We keep hearing the same thing from our dealers: small food plants want a robot arm that picks light pieces off a belt, tips and turns them, and sets them in trays, and that can be hosed down every night. Dealers install and repair these themselves, so it has to come apart with ordinary hand tools and use seals and bearings they can order anywhere. Think 300 a year. The controller cabinet, with its 200 V servo amplifiers, is a separate job.

What it has to do: 900 mm reach, 2 kg on the flange at up to 4 g. Speeds are 300°/s at the waist, 320°/s at shoulder and elbow, 360°/s for tipping the wrist and 1,200°/s for turning the flange. The waist needs a full turn and the flange one and a half. It should come back to within 0.5 mm at the flange. IP67, rooms from 5 to 40 °C, no cable or hose outside between base and wrist, and no open grease over the food. Keep it under 65 kg with its tool on, because the dealers lift it with a small hoist.

It bolts to the stand we already sell, which takes four M12 screws at 276 by 256 mm. The tool face is ISO 9409-1-31.5-4-M5, so customers can fit their own grippers. Please also do a vacuum tool for four pieces in a row at 57 mm pitch, since that's how the trays are made, for 0.5 kg altogether. I'd like the arm to cost us no more than about €14,000 to build, and I don't want to pay for big tooling at this volume.

The designer's answer:

**What the belt asks of each joint**

The piece must be carried, tipped and turned, which takes five axes: waist, shoulder, elbow, wrist bend and flange. At 4 g against its weight, the payload pulls 2 × 9.81 × 5 = 98 N, so I design for 100 N at the flange. The worst steady case is the arm held straight out. I estimate 109 N m at the shoulder and 36 N m at the elbow there, to be confirmed by weighing the links.

A four-axis horizontal arm would be simpler, but it can't tip the piece.

**An upper arm that stands beside the forearm**

Upper arm and forearm are 350 and 550 mm between axes, which makes the 900 mm. The upper arm stands to one side, with its back face 93.5 mm from the waist axis. The forearm lies over that axis. The elbow housing has a radius of 70 mm, so it swings past the arm. A forked upper arm would hold the forearm on both sides, but it needs a second arm casting and another large bearing.

The base is a 310 × 290 mm box. Its corners are hollowed to leave room for the stand's four M12 screws.

**Taking the play out of spur gears**

Waist, shoulder and elbow each have two 400 W motors. Each motor drives its own three-stage spur train, and both trains meet one output wheel. The controller sets the trains against opposite flanks. Under heavy load both must push the same way, and the load keeps the flanks closed.

With a single train, the last mesh alone has 0.15 mm of play at a radius of 63.75 mm. At 900 mm that is 2.1 mm, four times what the brief allows. One motor would also give the shoulder only 63 N m. A precision reducer on each joint would cure the play, but it is a costly bought part, and a larger single motor would not cure it. The price of my choice is three more motors and amplifiers.

The stages are 18:61, 15:63 and 15:85, or 80.7:1. The elbow ends in 15:73, or 69.3:1. With 92% efficiency:

- Waist: 2 × 1.27 × 80.66 × 0.92 = 188 N m.
- Shoulder: 2 × 0.85 × 80.7 × 0.92 = 126 N m, against 109.
- Elbow: 2 × 0.85 × 69.3 × 0.92 = 108 N m, against 36.

The controller limits the peaks to 300, 300 and 180 N m. At 300 N m each last pinion pushes with 150 / 0.06375 = 2,350 N on teeth 15 mm wide. The gears are 16MnCr5, hobbed and case-hardened. Their flanks are not ground, because the paired motors take up what hardening distorts. All three joints share the same intermediate shafts and wheels, so the shop makes 1,800 of each a year.

One crossed roller bearing carries each joint. It takes thrust, side load and tilting in 16 mm of length, or 13 mm at the elbow, and leaves the middle open for cables.

**Motors that fit under the arm's cover**

Between gear plate and cover there are 57 mm. A housed 60 mm servo is 124 mm long and would push the cover out by at least 67 mm. I therefore build the four arm motors from frameless stators and rotors, with a thin brake and encoder, 56 mm high in all. At 0.85 N m, the shear in the air gap is 0.85 / (2π × 0.024² × 0.022) = 10.7 kPa, which I take as reasonable for a sealed motor without a fan.

The base has room for housed servos. Their 14 mm shaft is thicker than the 12.9 mm root of the 18-tooth pinion, so that pinion is a socket with its teeth beyond the shaft's end. An adapter sets the motor back 25 mm.

**A dry wrist, driven from the elbow**

Two 100 W gearmotors of 0.9 kg each sit in the elbow housing, with a can behind it over their plugs. Moved to the wrist, they would add 1.8 × 9.81 × 0.57 = 10 N m to the shoulder's load and use up more than half of its margin. They turn two tubes, one inside the other, that run down the forearm: aluminium 32 mm outside and stainless steel 19 mm.

Bevel gears turn the corners. Greased steel pairs would be smaller, but they would put grease over the food. These are acetal against stainless steel, and run dry. They are set with 0.08 and 0.05 mm of backlash, so that the acetal can grow when warm. One bearing of each tube slides on a wave washer, so the metals can grow apart too.

The wrist bend has 7 N m continuously and 16 N m at peak. The payload asks 100 N × 65 mm = 6.5 N m at the flange face. At full acceleration the centre of a 2 kg load must lie less than 16 / 98 = 0.163 m from the bend axis, since the head takes a share too. The flange's drive peaks at 3 N m, so the centre must also lie within 3 / 98 = 0.031 m of the flange's own axis.

**Keeping the hose out**

Each joint has a lip seal inside and a stock V-ring outside it against water. Where a V-ring would run on painted aluminium, a 1 mm stainless ring is bonded on as its track. Thin plates lie on soft foam with a stop ring at each screw. The stiff cast arm cover lies on solid rubber. Dry air can keep the inside slightly above room pressure.

**Castings without costly tooling**

Stainless housings would need no paint, but they weigh nearly three times as much and cost more to machine. The 65 kg limit and the cost aim both point to aluminium. At 300 a year the nine A356 castings are sand-cast: patterns are cheap, and cores form the hollow rooms. That asks for 1.2° of draft, walls of mostly 4 to 8 mm and stock on machined faces. Flat covers are laser-cut, and the can behind the elbow is spun.

**Thirteen lines through a 40 mm hole**

Twelve motor leads and the air line pass the shoulder's 40 mm bore. They fill 402 of its 1,257 mm². Four leads and the air line pass the elbow's 30 mm bore. The harness is tied once each in turret, upper arm and forearm, and twists between the ties. The shoulder twists it hardest: 115° over about 320 mm, or 360° a metre. The air line runs on through the hollow wrist to a rotary fitting, so the flange can turn freely.

**The four-cup tool**

An aluminium bar carries four bellows cups at 57 mm. At 60 kPa, on lips of 18.6 mm inside diameter, they hold 4 × 272 × 0.06 = 65 N. With a margin of two, that is 65 / 2 / 49 = 0.66 kg at 4 g. Each hose starts at a 0.8 mm restrictor, so one uncovered cup doesn't bleed the others.

**Building it, and opening it again**

The waist bearing goes into the base from below and the turret onto it from above; the waist gears and motors follow from below. The upper arm and the elbow are bolted on next, and their drives are built up in the arm. Forearm and wrist follow as finished units. The harness is threaded next, then the covers close, and the vacuum tool goes on last. Dealers reach the harness and arm motors by taking off bolted covers. Work on the waist drive means taking the robot off its stand.

**Check against the brief**

- Reach 900 mm: met, to the wrist bend axis.
- 2 kg at 4 g: steady torque is met on the estimated weights, with 126 N m against 109. 4 g isn't shown: the torque that speeds up links and rotors at full reach must be worked out against the peaks of 300, 300 and 180 N m, then tested with the load centred as above.
- Speeds: to be tested. The shoulder motors turn at 4,300 rpm of their 4,500. Bending the wrist also turns the flange's drive, so with both at full speed that motor may need 5,900 rpm, which its data sheet and the gearbox's must allow.
- Waist and flange turns: met in the layout, with 360° and 540°. Cable life is to be tested.
- 0.5 mm at the flange: to be tested. At 20 °C, play in the wrist bend gives about ±0.15 mm there, but ±0.42 mm at the cups.
- IP67 and 5 to 40 °C: to be tested.
- No outside lines, no open grease over food: met.
- Under 65 kg: met, at 55.4 kg.
- Stand and tool face: met, with 13 mm holes at 276 × 256 mm, and four M5 threads on a 31.5 mm circle.
- Vacuum tool, 0.5 kg: met by calculation for a straight lift, at 0.66 kg. Its hold on wet pieces that are swung sideways is to be tested: at 4 g, 0.5 kg takes friction of 20 / 60 = 0.33, more than wet surfaces usually give, so larger cups or slower swings are likely to be needed. It can't lift the flange's full 2 kg.
- Hand tools: missed in part. Covers, harness and arm motors come off with them, but bearings need a press, and a new main bearing needs its cap and hub faced to it. I therefore offer the bolted assemblies as exchange units, with the bearings pressed in and the caps and hubs already faced: the waist case and the upper arm, each with its gears, the gear plates, the arm motors, and the forearm with the wrist. Forearm and wrist are one unit, because their bevel gears are shimmed to each other. All these units make for dearer spares, and swapping each of them with hand tools alone is to be tested before release. Whether you and the dealers accept exchange units is still to be asked.
- Stock seals and bearings: met, with catalogue types.
- €14,000: not costed, and open until every part is priced. Sand castings, shared gears and laser-cut covers serve it.

Four weak spots remain. The forearm meets the turret at about 160° of elbow bend, so the controller stops the elbow at 150°, although the gears would turn further. In low poses the forearm meets the stand sooner, and there only a keep-out space set in the controller stops it. No joint has a hard stop in the model yet; the arm needs them, or safety-rated limits in the controller. The waist pinion's 188 N, or 299 N at peak, acts 49.5 mm from the motor's flange, which must be checked against the chosen motor's bearing limits. Servos of this size usually allow about 245 N, nearer the flange, so the pinion may need a bearing at its free end. The shoulder's margin rests on the frameless motors really giving 0.85 N m, which must be measured in the closed arm in a room at 40 °C.

design.py (build123d, millimetres) builds the pieces and their assembly, and ends with product, the parts list, where each made piece names the folder of its shop programs. Its other words: bodies: what moves as one, the first standing still; joins: how the copies of a body hold; joints: a tree, each at 0 in the pose drawn; couples: gears, screws, belts and cables; cables: drawn only; order: each copy with the way it comes from, and how far; show: about six seconds of the product at work; stands: false if it is held, hung or bolted down; mounted: what a wall, door or bench holds; part_of: the larger machine; yearly: how many are made in a year; spec: the ratings, loads, sizes and flows of such a product; drives: what moves each axis; tools: tool points with their payload. Part 1 of 5:

FILE: design.py
"""Five-axis washable picking arm, 900 mm reach, 2 kg payload, with a four-cup suction bar."""

import math
from collections import defaultdict
from dataclasses import dataclass, replace
from functools import cache

from build123d import *


# ---------------------------------------------------------------- axes
SHOULDER_HEIGHT, UPPER_ARM, FOREARM, WRIST_OFFSET, FLANGE_REACH = 440, 350, 550, 95, 65
POSE = {"J1": 125, "J2": 22, "J3": -78, "J4": -62, "J5": 22}  # from an upright arm that faces the front plate
TRAVEL = {"J1": 360, "J2": 230, "J3": 300, "J4": 300, "J5": 540}  # the forearm would meet the turret at about 160 degrees of J3

# ---------------------------------------------------------------- fits and fasteners
SLIP, SPIGOT_PLAY, PRESS, BEARING_FIT, ACETAL_FIT, LEAD_IN = 0.03, 0.12, 0.025, 0.01, 0.09, 0.5
NIP = 0.03  # caps and hubs are faced to the measured bearing ring, so that they squeeze it by this
RUBBER_FIT = 0.025  # the share by which a ring or cup is smaller than its seat
GASKET, GASKET_SEATED, SEALING_WASHER = 1, 0.8, 1
FOAM, FOAM_SEATED = 1.5, 1  # the thin plates lie on soft foam, and stop on a ring at each screw
FOAM_STOP = {3: 6, 4: 7, 5: 10}  # the outsides of these rings
PITCH = {3: 0.5, 4: 0.7, 5: 0.8, 6: 1, 8: 1.25, 10: 1.5, 12: 1.75}
CLEARANCE = {3: 3.4, 4: 4.5, 5: 5.5, 6: 6.6, 8: 9, 10: 11, 12: 13}
CAP_HEAD = {3: 5.5, 4: 7, 5: 8.5, 6: 10, 12: 18}  # ISO 4762
SUNK_HEAD = 2.24  # ISO 10642, times the thread
DRILL_POINT = 140
DRAFT, BLEND = 1.2, 6
KEY_WIDTH, KEY_LENGTH, KEY_IN_SHAFT, KEY_IN_HUB, KEY_FIT = 4, 8, 2.5, 1.8, 0.03  # DIN 6885 A, tight (P9) in the shaft
KEY_PLAY = 0.08  # in the keyways of the motors' pinions, where retaining compound fills it
JOURNAL_PLAY = 0.01  # of the pinion shafts in their bearings, where no anvil can back a press
END_FLOAT = 0.3  # of the pinion shafts between their bearings
SEAT_RELIEF = 0.3  # under a pilot whose shoulder bears
FLAT, SHIM = 1, 0.5  # depth of the flats that drive the wrist gears; the middle size of the picked shims, at the mitre gears and at the bearings of J4 and J5
WEAR_RING, WEAR_RING_PILOT, WEAR_RING_PLAY = 1, 5, 0.4  # thickness; how much wider than the joint's sleeve the step is that centres it


@dataclass(frozen=True)
class Gear:
    module: float
    teeth: int
    shift: float = 0
    backlash: float = 0.075  # room for what the quench distorts; the tandem motors take it up

    @property
    def pitch(self):
        return self.module * self.teeth / 2

    @property
    def tip(self):
        return self.pitch + self.module * (1 + self.shift)


@dataclass(frozen=True)
class Bearing:
    code: str
    bore: float
    outside: float
    width: float

    @property
    def split(self):
        """Diameter of the inner ring."""
        return self.bore + 0.32 * (self.outside - self.bore)


@dataclass(frozen=True)
class WaveWasher:
    """It lies on the floor of a sliding seat, and preloads a pair of ball bearings through that seat's outer ring."""

    inside: float
    outside: float
    strip: float
    waves: int
    free: float
    fitted: float
    newtons: float


@dataclass(frozen=True)
class VRing:
    """Catalogue sizes: the height of its section, the length of its body, and its fitted width."""

    code: str
    section: float
    body: float
    fitted: float


# ---------------------------------------------------------------- tandem gear trains, the same on J1, J2 and J3
# Heights run along the joint's axis, from the floor of the gear case toward the motors.
# The flanks stay as hardened, and are sized for it: at 300 N m and a load factor of 1.4 the last stage bears 1440 MPa, and 460 MPa at the root.
MOTOR_PINION, FIRST_WHEEL = Gear(0.8, 18, 0.3), Gear(0.8, 61, -0.3)
FIRST_PINION, SECOND_WHEEL = Gear(1, 15, 0.3), Gear(1, 63, -0.3)
SECOND_PINION = Gear(1.5, 15, 0.3)
FIRST_BEARING, SECOND_BEARING = Bearing("6900", 10, 22, 6), Bearing("16001", 12, 28, 7)
CASE_DEPTH, GEAR_PLATE, CASE_FLOOR = 27, 10, 10
MOTOR_FACE = CASE_DEPTH + GEAR_PLATE
OUTPUT_BAND, FIRST_BAND, SECOND_BAND = (1, 16), (9, 16), (17, 26)
FIRST_SEAT, SECOND_SEAT, FIRST_HUB, FIRST_KEY, SECOND_KEY = 12, 14, 4, 10.5, 22
MOTOR_PINION_WIDTH, MOTOR_PINION_AT, PINION_WASHER = 8, 8.5, (3.2, 12, 1)
WHEEL_WEB, HUB_END, HUB_PILOT, LINK_WALL, CAP_THICKNESS, SEAL_WIDTH, TUBE_SEAL_WIDTH = -2, MOTOR_FACE + 1, 3, 12, 8, 8, 7
V_RING_HEIGHT, DOWEL, GEAR_ROOM = 8, 5, 1.8
DOWEL_SLOT = (6, DOWEL + SLIP)  # a gear plate has a hole for its first dowel, and for the second a slot that points at the first


@dataclass(frozen=True)
class Joint:
    """A hollow main joint round a crossed roller bearing."""

    name: str
    bearing: Bearing
    wheel: Gear
    land: float  # the hub's flange, on which the grease seal runs
    seal: float
    sleeve: float  # round the bearing, under the outer seal
    lip: float  # of the casting behind the outer seal
    v_ring: VRing
    tube: float
    tube_seal: float
    way: float  # the hub's bore
    circle: float
    screw: int
    screw_length: int
    seat_play: float  # round the outer ring, which the cap clamps: more in a milled seat than in a bored one

    @property
    def back(self):
        return -CASE_FLOOR - self.bearing.width

    @property
    def sleeve_end(self):
        return self.back - 2

    @property
    def link_face(self):
        return self.sleeve_end - CAP_THICKNESS - 4

    @property
    def rollers(self):
        return (self.bearing.bore + self.bearing.outside) / 2

    @property
    def pilot(self):
        return self.way + 10


MAIN = Joint("Main", Bearing("RB9016", 90, 130, 16), Gear(1.5, 85, -0.3), 100, 120, 152, 169, VRing("V-150L", 6.5, 6, V_RING_HEIGHT), 50, 62, 44, 70, 6, 50, 0.08)
ELBOW = Joint("Elbow", Bearing("RB7013", 70, 100, 13), Gear(1.5, 73, -0.3), 80, 95, 122, 135, VRing("V-120L", 6.5, 6, V_RING_HEIGHT), 40, 52, 34, 55, 5, 45, SLIP)
# Each train: the ways from the joint's axis to the second shaft, on to the first shaft, and on to the motor.
WAIST_TRAINS = ((-21, 58, 101), (159, 238, 281))
SHOULDER_TRAINS = ((63.5, 85, 85), (116.5, 95, 95))
ELBOW_TRAINS = ((-59.5, -88, -88), (-120.5, -92, -92))

# ---------------------------------------------------------------- motors
FRAME, FRAME_PILOT, FRAME_CIRCLE, FRAME_FLANGE, FRAME_SCREW, WAIST_MOTOR = 60, (50, 3), 70, 6, 5, 124  # the usual 60 mm servo face
SERVO_SHAFT, SERVO_SHAFT_LENGTH, SERVO_SCREW, SERVO_TAP = 14, 30, 5, 12.5  # its usual h6 shaft, with a DIN 332 centre hole
SERVO_KEY, SERVO_KEY_IN_HUB, SERVO_KEY_START = (20, 5, 3), 2.3, 3  # DIN 6885 A: length, width, depth in the shaft; the last: from the shaft's end
# A waist pinion is a socket on that shaft, with its teeth beyond the shaft's end. An adapter sets the motor back from the gear plate for it.
PINION_SOCKET, PINION_FLOOR, PINION_RELIEF, PINION_NECK, PINION_FILLET, PINION_CHAMFER = (24, 20), 4, (19.5, 3), 12.5, 1.5, 3  # socket and relief: diameter and length
ADAPTER, ADAPTER_SPIGOT, ADAPTER_BORE = 25, 9, 26
SMALL_FRAME, SMALL_PILOT, SMALL_CIRCLE, SMALL_FLANGE, GEARHEAD, GEARMOTOR, GEARHEAD_SHAFT = 40, (30, 1.8), 46, 5, 46, 146, 10  # the usual 40 mm face
BEND_GEARHEAD, ROLL_GEARHEAD = 35, 15
SOCKET, SOCKET_HEIGHT, SOCKET_SPACING, PLUG, PLUG_LENGTH, PLUG_GROOVE = 13, 6, 18, 10, 14, 2
PLUGS = ("Motor plug", "Encoder plug")  # in the order of every motor's sockets
# No housed servo is short enough for the upper arm, so its four are built from frameless motors. Heights run from the gear plate.
MOTOR_CAN, MOTOR_CAN_CORNER, MOTOR_CAN_HEIGHT, MOTOR_CAN_FLOOR, MOTOR_CAN_CIRCLE, MOTOR_NOSE, MOTOR_NOSE_LENGTH = 71, 13, 31, 2, 78, 30, 17
MOTOR_SHAFT, MOTOR_CAN_FOOT, MOTOR_CAN_RECESS = 8, 69, 70  # the can's floor is a round foot, let into the gear plate; it bears on its corners alone
SHIELD_FACE, SHIELD_SPIGOT, MOTOR_SEAL, NOSE_SEAT_FLOOR, TAIL_BEARING, TAIL_BEARING_AT = 34, 1, (10, 18, 4), -12, Bearing("6800", 10, 19, 5), 28
ROTOR_WASHER = WaveWasher(17, 21.8, 0.3, 3, 2.4, 1.5, 40)  # under the front bearing; the tail bearing locates the rotor for its encoder
NOSE_BEARING_AT = NOSE_SEAT_FLOOR + ROTOR_WASHER.fitted
STATOR, STATOR_AT, END_TURNS, ROTOR = (49, 68, 29), 0.5, 64, (20, 48, 22)  # bore, outside, length; the stator's stack is as long as the rotor
ROTOR_AT = STATOR_AT + (STATOR[2] - ROTOR[2]) / 2
BRAKE, BRAKE_HUB, BRAKE_CIRCLE, ENCODER, ENCODER_HUB, ENCODER_CIRCLE, UNIT_SCREW_SINK = (56, 15), 20, 48, (40, 7), 14, 30, 3  # diameter and length
TWIN_SOCKET, TWIN_SOCKET_FLANGE, TWIN_SOCKET_HOLES, TWIN_SOCKET_AT = (32, 14, 12), (51, 14, 3), 44, 16
MOTOR_EARTH_AT = 27  # the earth screw, over the socket's screw on the power side

# ---------------------------------------------------------------- base
BASE_WIDTH, BASE_DEPTH, BOX_HEIGHT, FOOT, BASE_WALL, FRAME_WALL = 310, 290, 166, 16, 8, 16
FRONT_WIDTH, SIDE_WIDTH, SCOOP_RADIUS = 214, 172, 30
ANCHORS, ANCHOR_WASHER = (276, 256), 2.5
DRUM_FOOT, DRUM_TOP, DRUM_HEIGHT, DRUM_BORE, DRUM_CEILING = 278, 272, 276, 258, 262
COLLAR_FOOT, COLLAR_TOP, COLLAR_HEIGHT, COLLAR_BORE = 184, 170, 304, 154
WAIST_BOLT_CIRCLE, WAIST_BOLT_ANGLES, WAIST_SEAT = 208, (-50, -30, -10, 10, 30, 50), 232
PANEL, PANEL_HEIGHT, PANEL_MIDDLE, PANEL_MARGIN, PANEL_FRAME = 3, 160, 83, 8, 19
BOTTOM_PLATE, BOTTOM_CIRCLE, BOTTOM_RECESS = 279, 268, 4.5
WINDOW_ANGLE, WINDOW_HEIGHT = -118, 290
WAIST_FLOOR = DRUM_CEILING - CASE_FLOOR
WAIST_CASE, WAIST_ROOM, WAIST_WALL, WAIST_PLATE = 228, 190, 7.5, 252
CONNECTOR_X, CONNECTOR_Z, AIR_Z = 45, 58, 115
AIR_INLET, AIR_INLET_PITCH = 14, 1  # the thread of the usual bulkhead union for 6 mm tube
BOARD, BOARD_CORNER, BOARD_HOLES, BOARD_THICKNESS, BOARD_AT, BOARD_POSTS = (64, 40), 2, (56, 32), 1.6, (0, -78), 8
HOLDER, HOLDER_FOOT, HOLDER_AT, CELL, CELL_LENGTH, CELL_BAY = (78, 60, 12), 2, (0, 67), 14.3, 50.3, (14.55, 50.55)  # the bays take the largest AA cell of IEC 60086


@dataclass(frozen=True)
class Connector:
    """A round socket with a square flange."""

    name: str
    shell: float
    flange: float
    holes: float
    screw: int


CONNECTORS = (Connector("Power", 57, 63.5, 49.2, 4), Connector("Signal", 32, 42, 34, 3))  # the first is shell size 36 of MIL-DTL-5015

# ---------------------------------------------------------------- turret, about the crossing of J1 and J2
TURRET_COLUMN, TURRET_BARREL, TURRET_LIP, TURRET_WALL, LIP_FACE = 156, 162, 171, 7, 81
TURRET_PAD = 4  # inside the column, it gives the shoulder's hub a wall of full thickness all round
TURRET_FLOOR = WAIST_FLOOR - MAIN.link_face - SHOULDER_HEIGHT
TURRET_SKIRT = COLLAR_HEIGHT + V_RING_HEIGHT - SHOULDER_HEIGHT


@dataclass(frozen=True)
class Lid:
    """An oval plate on a sloping rim."""

    centre: tuple  # y and z, on its outer face
    slope: float  # the way that it looks, from +y toward +z
    width: float
    straight: float
    thickness: float
    rim: float
    margin: float
    gasket: float = FOAM_SEATED

    @property
    def face(self):
        return Plane((0, *self.centre), x_dir=(1, 0, 0), z_dir=(0, *polar(1, self.slope)))

    @property
    def seat(self):
        return self.face.offset(-self.thickness - self.gasket)


TURRET_LID = Lid((-21, -16), 145, 168, 66, 2.5, 13, 6)
WRIST_LID = Lid((5, 5.5), 45, 94, 32, 1.5, 10, 5)
HEAD_LID = Lid((-13, -9), 215, 70, 10, 1.5, 9, 5)

# ---------------------------------------------------------------- upper arm: y along it, z toward its cover
ARM_FLOOR = 104  # the floor of its gear cases, sideways from the waist axis
ARM_LOW, ARM_HIGH, ARM_BACK, ARM_RIM, ARM_FACE, ARM_EDGE = 91, 72, -10.5, 64, 98, 11
ARM_WALL, ARM_LEDGE, ARM_RIB, COVER_WALL, COVER_BOSS, COVER_MARGIN = 5, 15.4, 14, 4, 11, 6.5
ARM_PLATE_MARGIN = ARM_WALL + 6.8  # of the gear plate's screws: a slim chuck passes the wall to drill and tap them
DOMES = ((0, 72, 16), (UPPER_ARM, 56, 13))  # place, radius, height
GREASE_PLUGS = ((62, 84), (0, 102), (55, 270), (0, 248))
ARM_RIB_AT, MARK = 180, 16  # the rib between the two gear cases; width of the pads that carry the zero marks

# ---------------------------------------------------------------- elbow and forearm: z along them, from J3
ELBOW_BODY, ELBOW_NOSE, ELBOW_NECK, ELBOW_WALL, ELBOW_FRONT, CAN_SEAM, CAN_END, CAN_TAIL = 140, 132, 136, 6, 70, -72, -156, 128
CAN_WALL, CAN_BORE, CAN_SPIGOT, CAN_EDGE, SPIGOT_BORE = 2.5, 135.8, 18, 10, 118
CAN_PAD = (10, 2)  # diameter and height
WRIST_CASE, WRIST_CASE_PILOT, WRIST_CASE_BACK, WRIST_CASE_FLOOR, WRIST_CASE_FRONT, WRIST_CASE_ROOM = 126, 116, 56, 65, 88, 57
WRIST_MOTOR_ANGLE = 22.5
# Each wrist motor has room to slide on its screws. It is pushed into mesh against a foil of 0.04 at the tightest spot, and tightened there.
BEND_PINION, BEND_WHEEL, ROLL_PINION, ROLL_WHEEL = (Gear(1, teeth, backlash=0.02) for teeth in (22, 46, 27, 41))
MESH_ROOM, WRIST_CASE_SEAL, ELBOW_SEAM = 0.4, (22, 30, 4), 44
ROLL_BAND, BEND_BAND, TUBE_WHEEL_HUB = (66, 74), (75, 83), 7
FOREARM_TUBE, FOREARM_WALL, FOREARM_FLANGE, FOREARM_FLANGE_FACE, FOREARM_CIRCLE = 64, 4.5, 116, 99, 98
CUFF, CUFF_THICKNESS, CUFF_FACE, CUFF_CIRCLE, CUFF_PILOT, FOREARM_NOSE = 94, 8, 470, 82, 72, 52
OUTER_BEARING, INNER_BEARING = Bearing("6806", 30, 42, 7), Bearing("6703", 17, 23, 4)
OUTER_TUBE, INNER_TUBE = (32, 21), (19, 13)  # outside, bore
# Each tube is located at its mitre gear. Its rear bearing slides, and a wave washer there draws the tube back onto the front one
OUTER_WASHER, INNER_WASHER = WaveWasher(35, 41.8, 0.4, 4, 3.4, 2, 80), WaveWasher(20, 22.8, 0.25, 4, 2, 1.2, 25)
O_RING, O_RING_GROOVE = 2, (2.7, 1.55)  # cord; width and depth


@dataclass(frozen=True)
class Mitre:
    """One of a pair of bevel gears. Heights run from the apex; its shim ends at mounting."""

    module: float
    teeth: int
    face: float
    bore: float
    flats: int
    hub: float
    mounting: float
    backlash: float  # of the pair at 20 C, set with the shims: room for the acetal gear to grow when warm
    fit: float = 2 * BEARING_FIT
    thicker: float = -0.25  # in modules: the steel tooth gives up what the acetal one gains

    @property
    def end(self):
        return self.mounting - SHIM


# ---------------------------------------------------------------- wrist, about the crossing of J4 and the forearm
# At the rated torques the acetal teeth bear 16 MPa, and 18 MPa with the rated load at 4 g.
LARGE_MITRE, SMALL_MITRE = Mitre(3, 22, 13, 30, 6, 34, 41, 0.08), Mitre(2.5, 16, 9, 17, 4, 19, 27, 0.05, thicker=-0.15)
LARGE_ACETAL_MITRE, SMALL_ACETAL_MITRE = (replace(gear, fit=ACETAL_FIT, thicker=-gear.thicker) for gear in (LARGE_MITRE, SMALL_MITRE))
SHAFT_END, SLEEVE_END = 13, 24  # from the apex: the ends of the inner and of the outer shafts
RETAINER, RETAINER_GROOVE = (1.6, 0.7), (0.4, 0.8)  # light rings without lugs: radial and axial sizes
WRIST_COLLAR, WRIST_COLLAR_LENGTH, WRIST_COLUMN, WRIST_BARREL, WRIST_ROOM, WRIST_LIP = 100, 22, 90, 93, 80, 46
WRIST_SLEEVE, WRIST_SLEEVE_END, WRIST_CAP, WRIST_CAP_CIRCLE, WRIST_WALL, WRIST_THROAT = 74, 55, 6, 65, 40, 48.5
BEND_V_RING, ROLL_V_RING = VRing("V-75A", 6, 6.8, 9), VRing("V-50A", 5, 5.5, 7)  # their gaps are as wide as stock rings need
BEND_BEARING, ROLL_BEARING = Bearing("3808", 40, 52, 10), Bearing("6805", 25, 37, 7)
BEND_SEAL, ROLL_SEAL = (45, 55, 4), (30, 40, 4)
HEAD_WIDTH, HEAD_BARREL, HEAD_NOSE, HEAD_ROOM, HEAD_SEAT, HEAD_PILOT = 72, 87, 44, 56, 28, 46
BEND_FLANGE, BEND_FLANGE_THICKNESS, BEND_CIRCLE = 72, 5, 58
NOSE_WIDTH, NOSE_THICKNESS, NOSE_SPIGOT, NOSE_WAY, NOSE_HOLES, ROLL_BEARINGS_AT = 70, 6, 46, 45, 58, 30
BEND_CLIP, ROLL_CLIP, NOSE_CLIP = (38.4, 44, 1.1), (23.9, 28.7, 1.1), (32.6, 39, 1.4)  # spiral rings, which have no lugs: inside, outside, thickness
CLIP_PLAY = 0.1  # in their grooves; a picked shim holds each ring against the far wall
BEND_SHIM, ROLL_SHIM, NOSE_SHIM = (40, 44), (25, 28.5), (33, 37)  # inside and outside
FLANGE_PILOT, FLANGE_RECESS, FLANGE_DEPTH, FLANGE_CIRCLE, FLANGE_BORE = 40, 20, 4, 31.5, 12  # ISO 9409-1-31.5-4-M5
FLANGE_DISC, FLANGE_STEP = 58, 48

# ---------------------------------------------------------------- suction bar, from the flange's face
POST, POST_FLATS, POST_FLANGE, POST_FLANGE_THICKNESS, POST_LENGTH, POST_PORTS = 22, 20, 44, 6, 47, 28
BAR, CUP_PITCH, STEM_LENGTH, CUP, CUP_LENGTH = (190, 18, 10), 57, 35, 21, 26
CUPS = [(k - 1.5) * CUP_PITCH for k in range(4)]
STEM_THREAD, STEM_NECK, STEM_NECK_LENGTH, STEM_BARB, STEM_BARB_LENGTH, RESTRICTOR = 8, 8, 7, 10.5, 3, 0.8

# ---------------------------------------------------------------- harness
POWER_LEAD, ENCODER_LEAD, THIN_LEAD, WIRE, AIR_LINE, TOOL_HOSE = 7, 5.5, 3, 2, 6, 4
# Lanes of a motor's power and encoder lead, mirrored for its twin: x across the upper arm, y toward the inside of the bends.
LANES = {"Shoulder": ((11.5, 7.5), (11.5, 0.3)), "Elbow": ((3.7, 7.5), (12.2, -7)), "Wrist": ((3.7, 0.3), (6.2, -7))}
AIR_LANE, EARTH_LANE, LANE_HEIGHT, BUNDLE_FOOT, TURRET_BEND = (0, -7), (-16.5, 3.7), MOTOR_FACE + SHIELD_FACE + 11.5, 11, 28
LOOP_START, LOOP_REACH, LOOP_LOW, LOOP_HIGH = 20, 90, 66, 140  # the S-shaped loop in the base
BRACKET, BRACKET_WIDTH, BRACKET_RISE, BRACKET_REACH, BRACKET_EYE, GROMMET_BORE = 2, 54, 30, 42, 44, 39
GUIDE_WIDTH, GUIDE_FOOT, GUIDE_RISE, GUIDE_NECK, GUIDE_TIP, FOREARM_GUIDE = 22, 23.5, 22, 18, 6, 42
SADDLE_AT, SADDLE_TONGUE, TIE = 70, 16, (4, 1)
# Twin motors are alike, so the power socket is the outer one on one side of the arm, and the inner one on the other.
# The loops from the saddle's tie back to each shoulder motor, of its power and of its encoder lead: x outside, y far and near, and the rise.
RETURNS = (((74, 82, 36, 14.5), (50, 72, 37, 0)), ((-71, 82, 36, 0), (-71, 82, 26, 0)))
ELBOW_RETURN, ELBOW_LOOPS = (59, 284, 329, 9), (34, 19)  # the same of the power lead to an elbow motor's inner socket; how far the other leads overrun their plugs


# ================================================================ sketches and holes
def polar(radius, angle, about=(0, 0)):
    return (about[0] + radius * math.cos(math.radians(angle)), about[1] + radius * math.sin(math.radians(angle)))


def circle_of(diameter, count, first=0):
    return [polar(diameter / 2, first + 360 * k / count) for k in range(count)]


def corners_of(width, height):
    return [(a * width / 2, b * height / 2) for a, b in ((1, 1), (-1, 1), (-1, -1), (1, -1))]


def shifted(spots, by):
    return [(x + by[0], y + by[1]) for x, y in spots]


def lean(height):
    return height * math.tan(math.radians(DRAFT))


def section(*corners, plane=Plane.XZ):
    """A half section through (radius, height) corners. A third number chamfers the corner, or rounds it if negative."""
    points, rounds = [], []
    for before, here, after in zip(corners[-1:] + corners[:-1], corners, corners[1:] + corners[:1]):
        spot, size = Vector(here[:2]), here[2] if len(here) > 2 else 0
        if size > 0:
            points += [spot + (Vector(other[:2]) - spot).normalized() * size for other in (before, after)]
        else:
            points.append(spot)
            rounds += [(spot, -size)] * (size < 0)
    with BuildSketch(plane) as half:
        with BuildLine():
            Polyline(*points, close=True)
        make_face()
        for spot, radius in rounds:
            fillet(half.vertices().sort_by_distance(spot)[0], radius)
    return half.sketch


ALONG_Y = Plane.XY  # a section on this plane turns about Y


def band(inside, outside, low, high, edge=0):
    """The half section of a ring or, with no inside, of a disc."""
    return section((inside / 2, low, edge * bool(inside)), (outside / 2, low, edge), (outside / 2, high, edge), (inside / 2, high, edge * bool(inside)))


def oval(width, straight, plane=Plane.XY):
    with BuildSketch(plane) as outline:
        SlotCenterToCenter(straight, width, rotation=90)
    return outline.sketch


def oblong(width, height, radius, plane=Plane.XY):
    with BuildSketch(plane) as outline:
        RectangleRounded(width, height, radius)
    return outline.sketch


def disc(diameter, plane=Plane.XY):
    with BuildSketch(plane) as outline:
        Circle(diameter / 2)
    return outline.sketch


def sharp(sketch):
    """The corners of a sketch at which its edges don't run on smoothly."""
    ways = defaultdict(list)
    for edge in sketch.edges():
        for end in (0, 1):
            ways[tuple(round(v, 3) + 0 for v in edge @ end)].append(edge % end)
    return [v for v in sketch.vertices() if len(w := ways[tuple(round(c, 3) + 0 for c in v)]) == 2 and abs(w[0].dot(w[1])) < 0.999]


def above(z):
    return Plane.XY.offset(z)


def below(z):
    """A face that looks down; x and y are as seen from below."""
    return Plane((0, 0, z), x_dir=(1, 0, 0), z_dir=(0, 0, -1))


def seen_from_below(spots):
    return [(x, -y) for x, y in spots]


@dataclass
class Holes:
    """A set of like holes. The plane looks out of the metal; a tapped hole's depth is its thread's."""

    plane: Plane
    spots: list
    d: float
    depth: float
    kind: str = "drilled"
    through: bool = True
    counterbore: tuple = ()
    countersink: float = 0
    angle: float = DRILL_POINT

    @property
    def drill(self):
        return {"tapped": round(self.d - PITCH.get(self.d, 0), 1), "reamed": self.d - 0.2}.get(self.kind, self.d)

    @property
    def drilled_depth(self):
        return self.depth + (0 if self.through else {"tapped": 2 * PITCH.get(self.d, 0), "reamed": 1}.get(self.kind, 0))

    @property
    def point(self):
        return self.drill / 2 / math.tan(math.radians(self.angle / 2))

    @property
    def places(self):
        return [Location(self.plane) * Pos(*spot) for spot in self.spots]

    def cutters(self):
        r, wall = self.d / 2, []
        if self.counterbore:
            wall = [(self.counterbore[0] / 2, 2), (self.counterbore[0] / 2, -self.counterbore[1]), (r, -self.counterbore[1])]
        elif self.countersink:
            wall = [(self.countersink / 2, 0), (r, r - self.countersink / 2)]
        wall = (wall or [(r, 0)]) + [(r, -self.depth)]
        if not self.through and self.kind != "drilled":
            wall += [(self.drill / 2, -self.depth), (self.drill / 2, -self.drilled_depth)]
        with BuildPart() as cutter:
            revolve(section((0, wall[0][1]), *wall, (0, -self.drilled_depth - self.point * (not self.through))))
        return [cutter.part.moved(place) for place in self.places]


def clamp_holes(plane, spots, depth, stock=0, sink=15):
    """For the screws that hold a casting on the mill, with their heads out of the cutter's way."""
    return [Holes(plane, spots, CLEARANCE[6], depth), Holes(plane, spots, sink, stock + 5, through=False, angle=118)]


def tapped(plane, spots, d, depth, through=False):
    return Holes(plane, spots, d, depth, "tapped", through)


def freed(holes, clamped):
    """Takes the thread from the mouths of tapped holes, so that a screw through something so thin still stretches over its diameter."""
    return Holes(holes.plane, holes.spots, CLEARANCE[holes.d], holes.d - clamped, through=False)


def reamed(plane, spots, d, depth, through=False):
    return Holes(plane, spots, d, depth, "reamed", through)


def clear(plane, spots, d, depth, sunk=0, flush=False):
    """Clearance holes for screws of size d: counterbored so deep, or countersunk flush."""
    return Holes(plane, spots, CLEARANCE[d], depth, counterbore=(CAP_HEAD[d] + 1, sunk) if sunk else (), countersink=SUNK_HEAD * d * flush)


def cutters(*sets):
    return [cutter for holes in sets for cutter in holes.cutters()]


def involute(angle):
    return math.tan(angle) - angle


@cache
def spur_outline(gear):
    """Involute teeth of 20 degrees with rounded roots; the first points along +x."""
    pressure, m = math.radians(20), gear.module
    base, root = gear.pitch * math.cos(pressure), gear.pitch - m * (1.25 - gear.shift)
    thickness = m * (math.pi / 2 + 2 * gear.shift * math.tan(pressure)) - gear.backlash
    half = lambda r: math.degrees(thickness / 2 / gear.pitch + involute(pressure) - involute(math.acos(min(base / r, 1))))
    start, step = max(base + 0.02 * m, root + 0.28 * m), 360 / gear.teeth
    radii = [start + (gear.tip - start) * share for share in (0, 0.12, 0.35, 0.65, 1)]
    edges = []
    for k in range(gear.teeth):
        rising, falling = ([Vector(polar(r, k * step + side * half(r))) for r in radii] for side in (-1, 1))
        edges += [Edge.make_spline(rising), Edge.make_three_point_arc(rising[-1], polar(gear.tip, k * step), falling[-1]), Edge.make_spline(falling[::-1]),
                  Edge.make_three_point_arc(falling[0], polar(root, (k + 0.5) * step), polar(start, (k + 1) * step - half(start)))]
    return Face(Wire(edges))


def tooth_gaps(gear, low):
    """What the hob takes from a blank, on the plane at low."""
    with BuildSketch(above(low)) as gaps:
        Circle(gear.tip + 1)
        add(spur_outline(gear), mode=Mode.SUBTRACT)
    return gaps.sketch


def keyway(width, reach, low):
    with BuildSketch(above(low)) as way:
        Rectangle(reach, width, align=(Align.MIN, Align.CENTER))
    return way.sketch


def flat_on(diameter, low):
    """What a flat takes from a shaft, on its +x side."""
    with BuildSketch(above(low)) as flat:
        with Locations((diameter / 2 - FLAT, 0)):
            Rectangle(2 * FLAT, diameter, align=(Align.MIN, Align.CENTER))
    return flat.sketch


def flatted_bore(nominal, over, z, flats=1):
    """A broached bore for a shaft with flats."""
    with BuildSketch(above(z)) as bore:
        Circle((nominal + over) / 2)
        with PolarLocations(0, flats):
            add(flat_on(nominal + max(over, 0), 0), mode=Mode.SUBTRACT)
    return bore.sketch


def wear_ring_step(sleeve, outside, face):
    """What a casting gives up to the wear ring of a V-ring seal, whose face is on that plane."""
    with BuildPart() as step:
        revolve(band(sleeve + WEAR_RING_PILOT, outside + 4, -WEAR_RING, 0))
    return step.part.moved(Location(face))


def retainer_groove(radius, face, way):
    """Corners of a retaining ring's groove, in rising order. It starts at the face that the ring holds, and lies that way from it."""
    low, high = sorted((face, face + way * RETAINER_GROOVE[1]))
    return [(radius, low), (radius - RETAINER_GROOVE[0], low), (radius - RETAINER_GROOVE[0], high), (radius, high)]


# ================================================================ main joints
def train_centres(joint, ways, about=(0, 0)):
    """The second shaft, the first shaft and the motor of one train."""
    second = polar(joint.wheel.pitch + SECOND_PINION.pitch, ways[0], about)
    first = polar(SECOND_WHEEL.pitch + FIRST_PINION.pitch, ways[1], second)
    return second, first, polar(FIRST_WHEEL.pitch + MOTOR_PINION.pitch, ways[2], first)


WAIST_CENTRES = [train_centres(MAIN, ways) for ways in WAIST_TRAINS]
ARM_CENTRES = [train_centres(MAIN, ways) for ways in SHOULDER_TRAINS] + [train_centres(ELBOW, ways, (0, UPPER_ARM)) for ways in ELBOW_TRAINS]
WAIST_MOTOR_TURN = 24  # their flat sides face the drum
ARM_MOTOR_SINK, PINION_WAY = MOTOR_CAN_FLOOR + SEAT_RELIEF, 20


def motor_screws(centres, circle, turn=0):
    return [polar(circle / 2, turn + 45 + 90 * k, motor) for *_, motor in centres for k in range(4)]


def hub_screws(joint):
    return circle_of(joint.circle, 8, 22.5)


def hub_dowel(joint):
    return [(joint.circle / 2, 0)]


def hub_holes(joint, top, depth):
    return [clear(above(top), hub_screws(joint), joint.screw, depth), reamed(above(top), hub_dowel(joint), DOWEL, depth, True)]


def link_holes(joint, face):
    return [tapped(face, hub_screws(joint), joint.screw, LINK_WALL, True), reamed(face, hub_dowel(joint), DOWEL, LINK_WALL, True)]


def link_bore(joint, face):
    """The pilot for a hub and the way for its liner."""
    with BuildPart() as bore:
        revolve(section((0, 0), (joint.pilot / 2 + LEAD_IN, 0), (joint.pilot / 2, -LEAD_IN), (joint.pilot / 2, -HUB_PILOT - 0.5),
                        (joint.way / 2 + 0.5, -HUB_PILOT - 0.5), (joint.way / 2 + 0.5, -LINK_WALL), (0, -LINK_WALL)))
    return bore.part.moved(Location(face))


def cap_screws(joint, about=(0, 0)):
    return [(x + about[0], y + about[1]) for x, y in circle_of((joint.bearing.outside + joint.sleeve) / 2, 12, 15)]


def sleeve_holes(joint, about=(0, 0)):
    return tapped(below(joint.sleeve_end), seen_from_below(cap_screws(joint, about)), 4, 10)


def bearing_housing_bore(joint, about=(0, 0)):
    """The crossed roller bearing's seat, the relief beside its inner ring, and the way for the wheel's boss."""
    seat, relief, way = (joint.bearing.outside + joint.seat_play) / 2, joint.rollers / 2 + 2, joint.land / 2 + 2
    with BuildPart() as bore:
        revolve(section((0, joint.sleeve_end), (seat + LEAD_IN, joint.sleeve_end), (seat, joint.sleeve_end + LEAD_IN), (seat, -CASE_FLOOR),
                        (relief, -CASE_FLOOR), (relief, 1 - CASE_FLOOR), (way, 1 - CASE_FLOOR), (way, 0), (0, 0)))
    return bore.part.moved(Pos(*about))


def shaft_seats(centres, z, way):
    """Blind seats for the shafts' bearings, relieved under the inner rings; way is the side on which the metal lies."""
    seats = []
    for second, first, _ in centres:
        for spot, bearing in ((second, SECOND_BEARING), (first, FIRST_BEARING)):
            r, relief = (bearing.outside - BEARING_FIT) / 2, bearing.outside / 2 - 2.5
            with BuildPart() as seat:
                revolve(section(*((a, z + way * b) for a, b in ((0, 0), (r + LEAD_IN, 0), (r, LEAD_IN), (r, bearing.width), (relief, bearing.width),
                                                                (relief, bearing.width + 0.5), (0, bearing.width + 0.5)))))
            seats.append(seat.part.moved(Pos(*spot)))
    return seats


def dowel_slot(dowels):
    (x0, y0), (x1, y1) = dowels
    with BuildSketch(above(CASE_DEPTH)) as slot:
        with Locations((x1, y1)):
            SlotOverall(*DOWEL_SLOT, rotation=math.degrees(math.atan2(y1 - y0, x1 - x0)))
    return slot.sketch


def plate_bores(joint, centres, sink=0, about=(0, 0)):
    """A gear plate's seat for the hub's seal, and for each motor a pilot, under a recess so deep."""
    with BuildPart() as seal:
        revolve(section((0, CASE_DEPTH), (joint.tube / 2 + 2, CASE_DEPTH), (joint.tube / 2 + 2, MOTOR_FACE - TUBE_SEAL_WIDTH), (joint.tube_seal / 2, MOTOR_FACE - TUBE_SEAL_WIDTH),
                        (joint.tube_seal / 2, MOTOR_FACE - LEAD_IN), (joint.tube_seal / 2 + LEAD_IN, MOTOR_FACE), (0, MOTOR_FACE)))
    with BuildPart() as seat:
        pilot, mouth = MOTOR_NOSE / 2, MOTOR_FACE - sink
        revolve(section((0, CASE_DEPTH), (pilot, CASE_DEPTH), (pilot, mouth - LEAD_IN), (pilot + LEAD_IN, mouth), (0, mouth)))
        if sink:
            extrude(disc(MOTOR_CAN_RECESS, above(mouth)), sink)
    return [seal.part.moved(Pos(*about)), *(seat.part.moved(Pos(*motor)) for *_, motor in centres)]


def hub_section(joint):
    way, pilot, land, seat, tube = joint.way / 2, (joint.pilot - SLIP) / 2, joint.land / 2, joint.bearing.bore / 2, (joint.tube - SLIP) / 2
    end = joint.link_face - HUB_PILOT
    return section((way, end), (pilot, end, LEAD_IN), (pilot, joint.link_face), (land, joint.link_face, LEAD_IN), (land, joint.back + NIP, 1), (seat, joint.back + NIP),
                   (seat, -CASE_FLOOR, LEAD_IN), (tube, -CASE_FLOOR), (tube, HUB_END, 1), (way, HUB_END, LEAD_IN))


def hub(joint):
    with BuildPart() as piece:
        revolve(hub_section(joint))
        add(cutters(*hub_holes(joint, -CASE_FLOOR, -CASE_FLOOR - joint.link_face)), mode=Mode.SUBTRACT)
    return piece.part


def make_main_hub():
    return hub(MAIN)


def make_elbow_hub():
    return hub(ELBOW)


def output_wheel_section(joint):
    bore, boss, recess, (low, high) = joint.tube / 2, joint.land / 2, joint.circle / 2 + 8, OUTPUT_BAND
    return section((bore, -CASE_FLOOR, LEAD_IN), (boss, -CASE_FLOOR, LEAD_IN), (boss, low, -0.8), (joint.wheel.tip, low), (joint.wheel.tip, high),
                   (recess + 6, high), (recess, low + 3), (recess, WHEEL_WEB, -0.8), (bore, WHEEL_WEB))


def output_wheel(joint):
    with BuildPart() as piece:
        revolve(output_wheel_section(joint))
        extrude(tooth_gaps(joint.wheel, OUTPUT_BAND[0]), OUTPUT_BAND[1] - OUTPUT_BAND[0], mode=Mode.SUBTRACT)
        add(cutters(*hub_holes(joint, WHEEL_WEB, WHEEL_WEB + CASE_FLOOR)), mode=Mode.SUBTRACT)
    return piece.part


def make_main_wheel():
    return output_wheel(MAIN)


def make_elbow_wheel():
    return output_wheel(ELBOW)


def cap_section(joint):
    face, seal, spigot = joint.sleeve_end - CAP_THICKNESS, joint.seal / 2, (joint.bearing.outside - SLIP) / 2
    return section((seal, face, LEAD_IN), (joint.sleeve / 2, face, LEAD_IN), (joint.sleeve / 2, joint.sleeve_end), (spigot, joint.sleeve_end), (spigot, joint.back + NIP, LEAD_IN),
                   (joint.rollers / 2 + 2, joint.back + NIP), (joint.rollers / 2 + 2, face + SEAL_WIDTH), (seal, face + SEAL_WIDTH))


def cap_holes(joint):
    return clear(below(joint.sleeve_end - CAP_THICKNESS), seen_from_below(cap_screws(joint)), 4, CAP_THICKNESS, sunk=4)


def bearing_cap(joint):
    with BuildPart() as piece:
        revolve(cap_section(joint))
        add(cutters(cap_holes(joint)), mode=Mode.SUBTRACT)
    return piece.part


def make_main_cap():
    return bearing_cap(MAIN)


def make_elbow_cap():
    return bearing_cap(ELBOW)


def liner_ring_at(joint):
    return joint.link_face - LINK_WALL - 1


def liner_section(joint):
    bore, outside, end = joint.way / 2 - 2, (joint.way + ACETAL_FIT) / 2, liner_ring_at(joint) - 3.5
    return section((bore, end, 0.8), (outside, end, LEAD_IN), *retainer_groove(outside, liner_ring_at(joint), -1),
                   (outside, HUB_END), (joint.tube / 2, HUB_END), (joint.tube / 2, HUB_END + 3, LEAD_IN), (bore, HUB_END + 3, -2.5))


def liner(joint):
    with BuildPart() as piece:
        revolve(liner_section(joint))
    return piece.part


def make_main_liner():
    return liner(MAIN)


def make_elbow_liner():
    return liner(ELBOW)


def keyed_wheel(gear, half, teeth, key_width, key_reach):
    with BuildPart() as piece:
        revolve(half)
        extrude(tooth_gaps(gear, teeth[0]), teeth[1] - teeth[0], mode=Mode.SUBTRACT)
        extrude(keyway(key_width, key_reach, teeth[0]), 2 * CASE_DEPTH, both=True, mode=Mode.SUBTRACT)
    return piece.part


MOTOR_PINION_BAND = (MOTOR_PINION_AT, MOTOR_PINION_AT + MOTOR_PINION_WIDTH)
MOTOR_KEY, GEARHEAD_KEY = (2 + KEY_PLAY, MOTOR_SHAFT / 2 + 1), (3 + KEY_PLAY, GEARHEAD_SHAFT / 2 + 1.4)  # keyways: width, and reach from the axis
FIRST_WHEEL_KEY, SECOND_WHEEL_KEY = (KEY_WIDTH, FIRST_SEAT / 2 + KEY_IN_HUB), (KEY_WIDTH, SECOND_SEAT / 2 + KEY_IN_HUB)


def plain_wheel_section(gear, bore, teeth):
    return section((bore / 2, teeth[0], 0.3), (gear.tip, teeth[0]), (gear.tip, teeth[1]), (bore / 2, teeth[1], 0.3))


def motor_pinion_section():
    return plain_wheel_section(MOTOR_PINION, MOTOR_SHAFT, MOTOR_PINION_BAND)


def make_motor_pinion():
    return keyed_wheel(MOTOR_PINION, motor_pinion_section(), MOTOR_PINION_BAND, *MOTOR_KEY)


def first_wheel_section():
    bore, (low, high) = FIRST_SEAT / 2, FIRST_BAND
    return section((bore, low - FIRST_HUB, 0.3), (bore + 5, low - FIRST_HUB, LEAD_IN), (bore + 5, low), (FIRST_WHEEL.tip, low), (FIRST_WHEEL.tip, high), (bore, high, 0.3))


def make_first_wheel():
    return keyed_wheel(FIRST_WHEEL, first_wheel_section(), FIRST_BAND, *FIRST_WHEEL_KEY)


def second_wheel_section():
    return plain_wheel_section(SECOND_WHEEL, SECOND_SEAT, SECOND_BAND)


def make_second_wheel():
    return keyed_wheel(SECOND_WHEEL, second_wheel_section(), SECOND_BAND, *SECOND_WHEEL_KEY)


SHAFT_SHOULDERS = (END_FLOAT / 2, CASE_DEPTH - END_FLOAT / 2)

FIRST_PINION_BAND, SECOND_PINION_BAND = (FIRST_BAND[1], SHAFT_SHOULDERS[1] - 0.7), (SHAFT_SHOULDERS[0] + 0.7, SECOND_BAND[0])


def pinion_shaft_section(bearing, gear, teeth, lower, upper):
    """Two journals (g5), and between them the teeth with a step of the given diameter on each side."""
    r, w, (low, high) = (bearing.bore - JOURNAL_PLAY) / 2, bearing.width, SHAFT_SHOULDERS
    return section((0, -w), (r, -w, LEAD_IN), (r, low), (lower / 2, low, 0.3), (lower / 2, teeth[0]), (gear.tip, teeth[0]), (gear.tip, teeth[1]), (upper / 2, teeth[1]),
                   (upper / 2, high, 0.3), (r, high), (r, CASE_DEPTH + w, LEAD_IN), (0, CASE_DEPTH + w))


def key_outline(seat, at, under=KEY_FIT, size=(KEY_LENGTH, KEY_WIDTH, KEY_IN_SHAFT)):
    length, width, depth = size
    with BuildSketch(Plane((seat / 2 - depth, 0, at), x_dir=(0, 0, 1), z_dir=(1, 0, 0))) as outline:
        SlotOverall(length, width - under)
    return outline.sketch


def pinion_shaft(half, gear, teeth, seat, key_at):
    with BuildPart() as piece:
        revolve(half)
        extrude(tooth_gaps(gear, teeth[0]), teeth[1] - teeth[0], mode=Mode.SUBTRACT)
        extrude(key_outline(seat, key_at), KEY_WIDTH, mode=Mode.SUBTRACT)
    return piece.part


def first_shaft_section():
    return pinion_shaft_section(FIRST_BEARING, FIRST_PINION, FIRST_PINION_BAND, FIRST_SEAT + PRESS, FIRST_SEAT + 0.5)


def make_first_shaft():
    return pinion_shaft(first_shaft_section(), FIRST_PINION, FIRST_PINION_BAND, FIRST_SEAT, FIRST_KEY)


def second_shaft_section():
    return pinion_shaft_section(SECOND_BEARING, SECOND_PINION, SECOND_PINION_BAND, SECOND_SEAT + 1, SECOND_SEAT + PRESS)


def make_second_shaft():
    return pinion_shaft(second_shaft_section(), SECOND_PINION, SECOND_PINION_BAND, SECOND_SEAT, SECOND_KEY)


# ================================================================ pinions and adapters of the waist motors
SERVO_SHAFT_END = MOTOR_FACE + ADAPTER - SERVO_SHAFT_LENGTH  # it bears on the floor of the pinion's socket
PINION_SHOULDER, PINION_BORE = SERVO_SHAFT_END - PINION_FLOOR, (SERVO_SHAFT_END + PINION_RELIEF[1], SERVO_SHAFT_END + PINION_SOCKET[1])
SERVO_KEYWAY = (SERVO_KEY[1] + KEY_PLAY, SERVO_SHAFT / 2 + SERVO_KEY_IN_HUB)
ADAPTER_HOLES = clear(above(ADAPTER), circle_of(FRAME_CIRCLE, 4, 45), FRAME_SCREW, ADAPTER)


def waist_pinion_section():
    """The hob runs out over the neck and the socket's chamfer; the keyway's broach and the grinding wheel run out into the relief."""
    way, neck, hub, bore, relief = (d / 2 for d in (CLEARANCE[SERVO_SCREW], PINION_NECK, PINION_SOCKET[0], SERVO_SHAFT, PINION_RELIEF[0]))
    (low, high), (start, mouth) = MOTOR_PINION_BAND, PINION_BORE
    return section((way, low, 0.3), (MOTOR_PINION.tip, low), (MOTOR_PINION.tip, high), (neck, high), (neck, PINION_SHOULDER, -PINION_FILLET), (hub, PINION_SHOULDER, PINION_CHAMFER), (hub, mouth, LEAD_IN),
                   (bore, mouth, LEAD_IN), (bore, start), (relief, start), (relief, SERVO_SHAFT_END), (way, SERVO_SHAFT_END))


def make_waist_pinion():
    with BuildPart() as piece:
        revolve(waist_pinion_section())
        extrude(tooth_gaps(MOTOR_PINION, MOTOR_PINION_AT), MOTOR_PINION_WIDTH, mode=Mode.SUBTRACT)
        extrude(keyway(*SERVO_KEYWAY, PINION_BORE[0]), PINION_SOCKET[1], mode=Mode.SUBTRACT)
    return piece.part


def adapter_outline(z=0):
    return servo_outline(FRAME, FRAME_CIRCLE, z)


def motor_adapter_section():
    """Its spigot goes into the gear plate, and its recess takes the pilot of the 60 mm servo face."""
    way, spigot, recess, corner, floor = ADAPTER_BORE / 2, (MOTOR_NOSE - SLIP) / 2, FRAME_PILOT[0] / 2, 0.68 * FRAME, ADAPTER - FRAME_PILOT[1] - 0.5
    return section((way, -ADAPTER_SPIGOT), (spigot, -ADAPTER_SPIGOT, LEAD_IN), (spigot, 0), (corner, 0), (corner, ADAPTER), (recess, ADAPTER, LEAD_IN), (recess, floor), (way, floor, LEAD_IN))


def make_motor_adapter():
    with BuildPart() as piece:
        revolve(motor_adapter_section())
        extrude(adapter_outline(-ADAPTER_SPIGOT), ADAPTER_SPIGOT + ADAPTER, mode=Mode.INTERSECT)
        add(cutters(ADAPTER_HOLES), mode=Mode.SUBTRACT)
    return piece.part


# ================================================================ motors of the upper arm
MOTOR_SHOULDER, MOTOR_SHAFT_END, SHAFT_TAP = MOTOR_PINION_BAND[1] - MOTOR_FACE, MOTOR_PINION_AT + 0.5 - MOTOR_FACE, 10
ROTOR_KEY, ROTOR_KEY_AT = (6, 2, 1.2), (MOTOR_SHOULDER + MOTOR_SHAFT_END) / 2  # DIN 6885 A: length, width, depth in the shaft
BRAKE_TOP = SHIELD_FACE + BRAKE[1]
ROTOR_TAIL = (TAIL_BEARING_AT + TAIL_BEARING.width, BRAKE_TOP + ENCODER[1] - 2)
ROTOR_END_HOLE = tapped(below(MOTOR_SHAFT_END), [(0, 0)], 3, SHAFT_TAP)
MOTOR_SIDE = Plane((0, MOTOR_CAN / 2, TWIN_SOCKET_AT), x_dir=(-1, 0, 0), z_dir=(0, 1, 0))
MOTOR_CAN_HOLES = {
    "screws": clear(above(MOTOR_CAN_HEIGHT), circle_of(MOTOR_CAN_CIRCLE, 4, 45), 4, MOTOR_CAN_HEIGHT),
    "socket": tapped(MOTOR_SIDE, circle_of(TWIN_SOCKET_HOLES, 2), 3, 6),
    "earth": tapped(MOTOR_SIDE, [(TWIN_SOCKET_HOLES / 2, MOTOR_EARTH_AT - TWIN_SOCKET_AT)], 3, 6),  # masked from the anodising, with the face round it
}
SHIELD_THICKNESS = SHIELD_FACE - MOTOR_CAN_HEIGHT + SHIELD_SPIGOT
SHIELD_PILOT, SHIELD_BOSS, SHIELD_WAY = STATOR[1] + SLIP + 2 * PRESS, TAIL_BEARING.outside + 6, TAIL_BEARING.outside - 3
SHIELD_HOLES = {
    "screws": clear(above(SHIELD_FACE), MOTOR_CAN_HOLES["screws"].spots, 4, SHIELD_FACE - MOTOR_CAN_HEIGHT, flush=True),
    "brake": tapped(above(SHIELD_FACE), circle_of(BRAKE_CIRCLE, 3, 30), 3, SHIELD_THICKNESS, True),
    "lead": Holes(above(SHIELD_FACE), [polar(BRAKE[0] / 2 + 2, 120)], THIN_LEAD + 0.5, SHIELD_THICKNESS),
}


def motor_outline(z=0):
    return oblong(MOTOR_CAN, MOTOR_CAN, MOTOR_CAN_CORNER, above(z))


def motor_can_section():
    """The nose holds a seal and the front bearing close behind the pinion. The stator is bonded into the bore, with its stack on the shoulder."""
    nose, seal, seat, bore, corner = (MOTOR_NOSE - SLIP) / 2, MOTOR_SEAL[1] / 2, (FIRST_BEARING.outside + SLIP) / 2, (STATOR[1] + SLIP) / 2, 0.64 * MOTOR_CAN
    end, web, foot, room = -MOTOR_NOSE_LENGTH, MOTOR_SEAL[2] - MOTOR_NOSE_LENGTH, MOTOR_CAN_FOOT / 2, END_TURNS / 2 + 0.5
    return section((seal, end, LEAD_IN), (nose, end, LEAD_IN), (nose, -MOTOR_CAN_FLOOR), (foot, -MOTOR_CAN_FLOOR, LEAD_IN), (foot, 0), (corner, 0), (corner, MOTOR_CAN_HEIGHT), (bore, MOTOR_CAN_HEIGHT, 0.3),
                   (bore, ROTOR_AT), (room, ROTOR_AT), (room, 0), (seat, 0, LEAD_IN), (seat, NOSE_SEAT_FLOOR), (seal - 1, NOSE_SEAT_FLOOR), (seal - 1, web), (seal, web))


def make_motor_can():
    with BuildPart() as piece:
        revolve(motor_can_section())
        extrude(motor_outline(-MOTOR_NOSE_LENGTH), MOTOR_NOSE_LENGTH + MOTOR_CAN_HEIGHT, mode=Mode.INTERSECT)
        add(cutters(*MOTOR_CAN_HOLES.values()), mode=Mode.SUBTRACT)
    return piece.part


def end_shield_section():
    seat, boss, spigot, corner, under = (TAIL_BEARING.outside - BEARING_FIT) / 2, SHIELD_BOSS / 2, SHIELD_PILOT / 2, 0.64 * MOTOR_CAN, MOTOR_CAN_HEIGHT - SHIELD_SPIGOT
    return section((seat, TAIL_BEARING_AT, 0.3), (boss, TAIL_BEARING_AT), (boss, under), (spigot, under), (spigot, MOTOR_CAN_HEIGHT), (corner, MOTOR_CAN_HEIGHT),
                   (corner, SHIELD_FACE), (SHIELD_WAY / 2, SHIELD_FACE), (SHIELD_WAY / 2, ROTOR_TAIL[0]), (seat, ROTOR_TAIL[0]))


def make_end_shield():
    with BuildPart() as piece:
        revolve(end_shield_section())
        extrude(motor_outline(), SHIELD_FACE, mode=Mode.INTERSECT)
        add(cutters(*SHIELD_HOLES.values()), mode=Mode.SUBTRACT)
    return piece.part


def rotor_shaft_section():
    stub, journal, step, seat = (MOTOR_SHAFT - BEARING_FIT) / 2, FIRST_BEARING.bore / 2, FIRST_BEARING.bore / 2 + 1.25, (ROTOR[0] - SLIP) / 2
    front, top, tail = NOSE_BEARING_AT + FIRST_BEARING.width, ROTOR_AT + ROTOR[2], (MOTOR_SHAFT + BEARING_FIT) / 2
    return section((0, MOTOR_SHAFT_END), (stub, MOTOR_SHAFT_END, 0.3), (stub, MOTOR_SHOULDER), (journal, MOTOR_SHOULDER, 0.3), (journal, front), (step, front), (step, ROTOR_AT - 3),
                   (seat + 1.5, ROTOR_AT - 3), (seat + 1.5, ROTOR_AT), (seat, ROTOR_AT), (seat, top, LEAD_IN), (step, top), (step, TAIL_BEARING_AT), (journal, TAIL_BEARING_AT),
                   (journal, ROTOR_TAIL[0], 0.3), (tail, ROTOR_TAIL[0]), (tail, ROTOR_TAIL[1], 0.3), (0, ROTOR_TAIL[1]))


def rotor_keyseat(under=KEY_FIT):
    return key_outline(MOTOR_SHAFT, ROTOR_KEY_AT, under, ROTOR_KEY)


def make_rotor_shaft():  # the flat on its tail drives the brake's hub
    with BuildPart() as piece:
        revolve(rotor_shaft_section())
        extrude(rotor_keyseat(), ROTOR_KEY[1], mode=Mode.SUBTRACT)
        extrude(flat_on(MOTOR_SHAFT, SHIELD_FACE), ROTOR_TAIL[1] - SHIELD_FACE, mode=Mode.SUBTRACT)
        add(cutters(ROTOR_END_HOLE), mode=Mode.SUBTRACT)
    return piece.part


# ================================================================ base
def panel_plane(way, out=0):
    """A side of the box, seen from outside: way 270 is the front, 0 the side with a plate, 90 the back."""
    normal = Vector(polar(1, way))
    return Plane(normal * ((BASE_DEPTH if way % 180 else BASE_WIDTH) / 2 + out) + Vector(0, 0, PANEL_MIDDLE), x_dir=polar(1, way + 90), z_dir=normal)


PANELS = {270: FRONT_WIDTH - 4, 0: SIDE_WIDTH - 4, 90: FRONT_WIDTH - 4}


def panel_screws(width):
    return [(a * (width / 2 - PANEL_MARGIN), b * (PANEL_HEIGHT / 2 - PANEL_MARGIN)) for a in (-1, 0, 1) for b in (-1, 0, 1) if a or b]


def panel_opening(width, plane=Plane.XY):
    return oblong(width - 2 * PANEL_FRAME, PANEL_HEIGHT - 2 * PANEL_FRAME, 12, plane)


def scoops(z, wall=0):
    """The hollow corners that leave room for the anchor bolts."""
    size = 4 * SCOOP_RADIUS
    with BuildSketch(above(z)) as corners:
        with Locations(*corners_of(FRONT_WIDTH + size, SIDE_WIDTH + size)):
            RectangleRounded(size + 2 * wall, size + 2 * wall, SCOOP_RADIUS + wall)
    return corners.sketch


@cache
def base_skin():
    with BuildPart() as skin:
        extrude(oblong(BASE_WIDTH, BASE_DEPTH, 8), BOX_HEIGHT)
        for corner in scoops(FOOT, -lean(BOX_HEIGHT - FOOT)).faces():  # with draft
            loft([corner, scoops(BOX_HEIGHT).faces().sort_by_distance(corner.center())[0]], mode=Mode.SUBTRACT)
        split(bisect_by=Plane((-BASE_WIDTH / 2, 0, FOOT), z_dir=(1, 0, -lean(1))), keep=Keep.TOP)
        fillet([e for e in skin.edges().group_by(Axis.Z)[-1] if abs(e.center().Y) < BASE_DEPTH / 2 - 1 and e.center().X < BASE_WIDTH / 2 - 1], 3)
        revolve(section((0, BOX_HEIGHT - 2), (DRUM_FOOT / 2 + 5.5, BOX_HEIGHT - 2), (DRUM_FOOT / 2 + 5.5, BOX_HEIGHT), (DRUM_FOOT / 2, BOX_HEIGHT, -5), (DRUM_TOP / 2, DRUM_HEIGHT, -4),
                        (COLLAR_FOOT / 2, DRUM_HEIGHT, -4), (COLLAR_TOP / 2, COLLAR_HEIGHT), (0, COLLAR_HEIGHT)))
        with BuildSketch(above(DRUM_HEIGHT)):  # the block that carries the waist's zero mark
            with Locations((0, COLLAR_FOOT / 2 - 3)):
                RectangleRounded(22, 16, 3)
        extrude(amount=COLLAR_HEIGHT - DRUM_HEIGHT - 3, taper=3)
        with BuildSketch(Plane((0, 0, WINDOW_HEIGHT), x_dir=(0, 0, 1), z_dir=polar(1, WINDOW_ANGLE)).offset(COLLAR_FOOT / 2)):  # the window's boss
            with Locations((-6, 0)):
                SlotCenterToCenter(12, 22)
        extrude(amount=-12)
    return skin.part


@cache
def base_room():
    with BuildPart() as room:
        with BuildSketch(above(FOOT)) as plan:
            with Locations(((BASE_WALL + 2 - FRAME_WALL) / 2, 0)):
                Rectangle(BASE_WIDTH - BASE_WALL - 2 - FRAME_WALL, DRUM_BORE + 2)
            add(scoops(0, BASE_WALL - 1), mode=Mode.SUBTRACT)
            fillet([v for v in sharp(plan.sketch_local) if v.X < FRONT_WIDTH / 2], 6)
        extrude(amount=BOX_HEIGHT - BASE_WALL - FOOT)
        revolve(section((0, 0), (DRUM_BORE / 2, 0), (DRUM_BORE / 2, BOX_HEIGHT), (DRUM_TOP / 2 - BASE_WALL, DRUM_CEILING + 4, -4), (WAIST_SEAT / 2 + 2, DRUM_CEILING + 4), (WAIST_SEAT / 2, DRUM_CEILING), (0, DRUM_CEILING)))
        for way, width in PANELS.items():
            extrude(panel_opening(width, panel_plane(way)), -FRAME_WALL - 4)
    return room.part


# One bolt is a fitted bolt in a reamed hole, which clocks the waist case. To lift the robot, two opposite ones give way to M8 eyebolts.
FITTED_BOLT, *WAIST_BOLTS = [polar(WAIST_BOLT_CIRCLE / 2, side + angle) for side in (90, 270) for angle in WAIST_BOLT_ANGLES]
FITTED_SHANK, FITTED_LENGTH = (9, 17.5), 32  # DIN 609 M8
SPOT_FACE = 1.6
ANCHOR_GRIP = FOOT - SPOT_FACE + ANCHOR_WASHER
WINDOW_PLANE = Plane((0, 0, WINDOW_HEIGHT), z_dir=polar(1, WINDOW_ANGLE)).offset(COLLAR_FOOT / 2)
BASE_HOLES = {
    "anchors": Holes(above(FOOT), corners_of(*ANCHORS), CLEARANCE[12], FOOT, counterbore=(25, SPOT_FACE)),
    "waist": Holes(above(DRUM_HEIGHT), WAIST_BOLTS, CLEARANCE[8], DRUM_HEIGHT - DRUM_CEILING, counterbore=(20, SPOT_FACE)),
    "fitted": Holes(above(DRUM_HEIGHT), [FITTED_BOLT], FITTED_SHANK[0], DRUM_HEIGHT - DRUM_CEILING, "reamed", counterbore=(20, SPOT_FACE)),
    "bottom": tapped(below(BOTTOM_RECESS), circle_of(BOTTOM_CIRCLE, 12, 15), 4, 7.5),
    "window": tapped(WINDOW_PLANE, [(0, 0)], 10, (COLLAR_FOOT - COLLAR_BORE) / 2 + 1, True),
    **{way: tapped(panel_plane(way), panel_screws(width), 5, 10) for way, width in PANELS.items()},
}
BASE_MOUTHS = [freed(BASE_HOLES[way], PANEL + FOAM_SEATED) for way in PANELS]
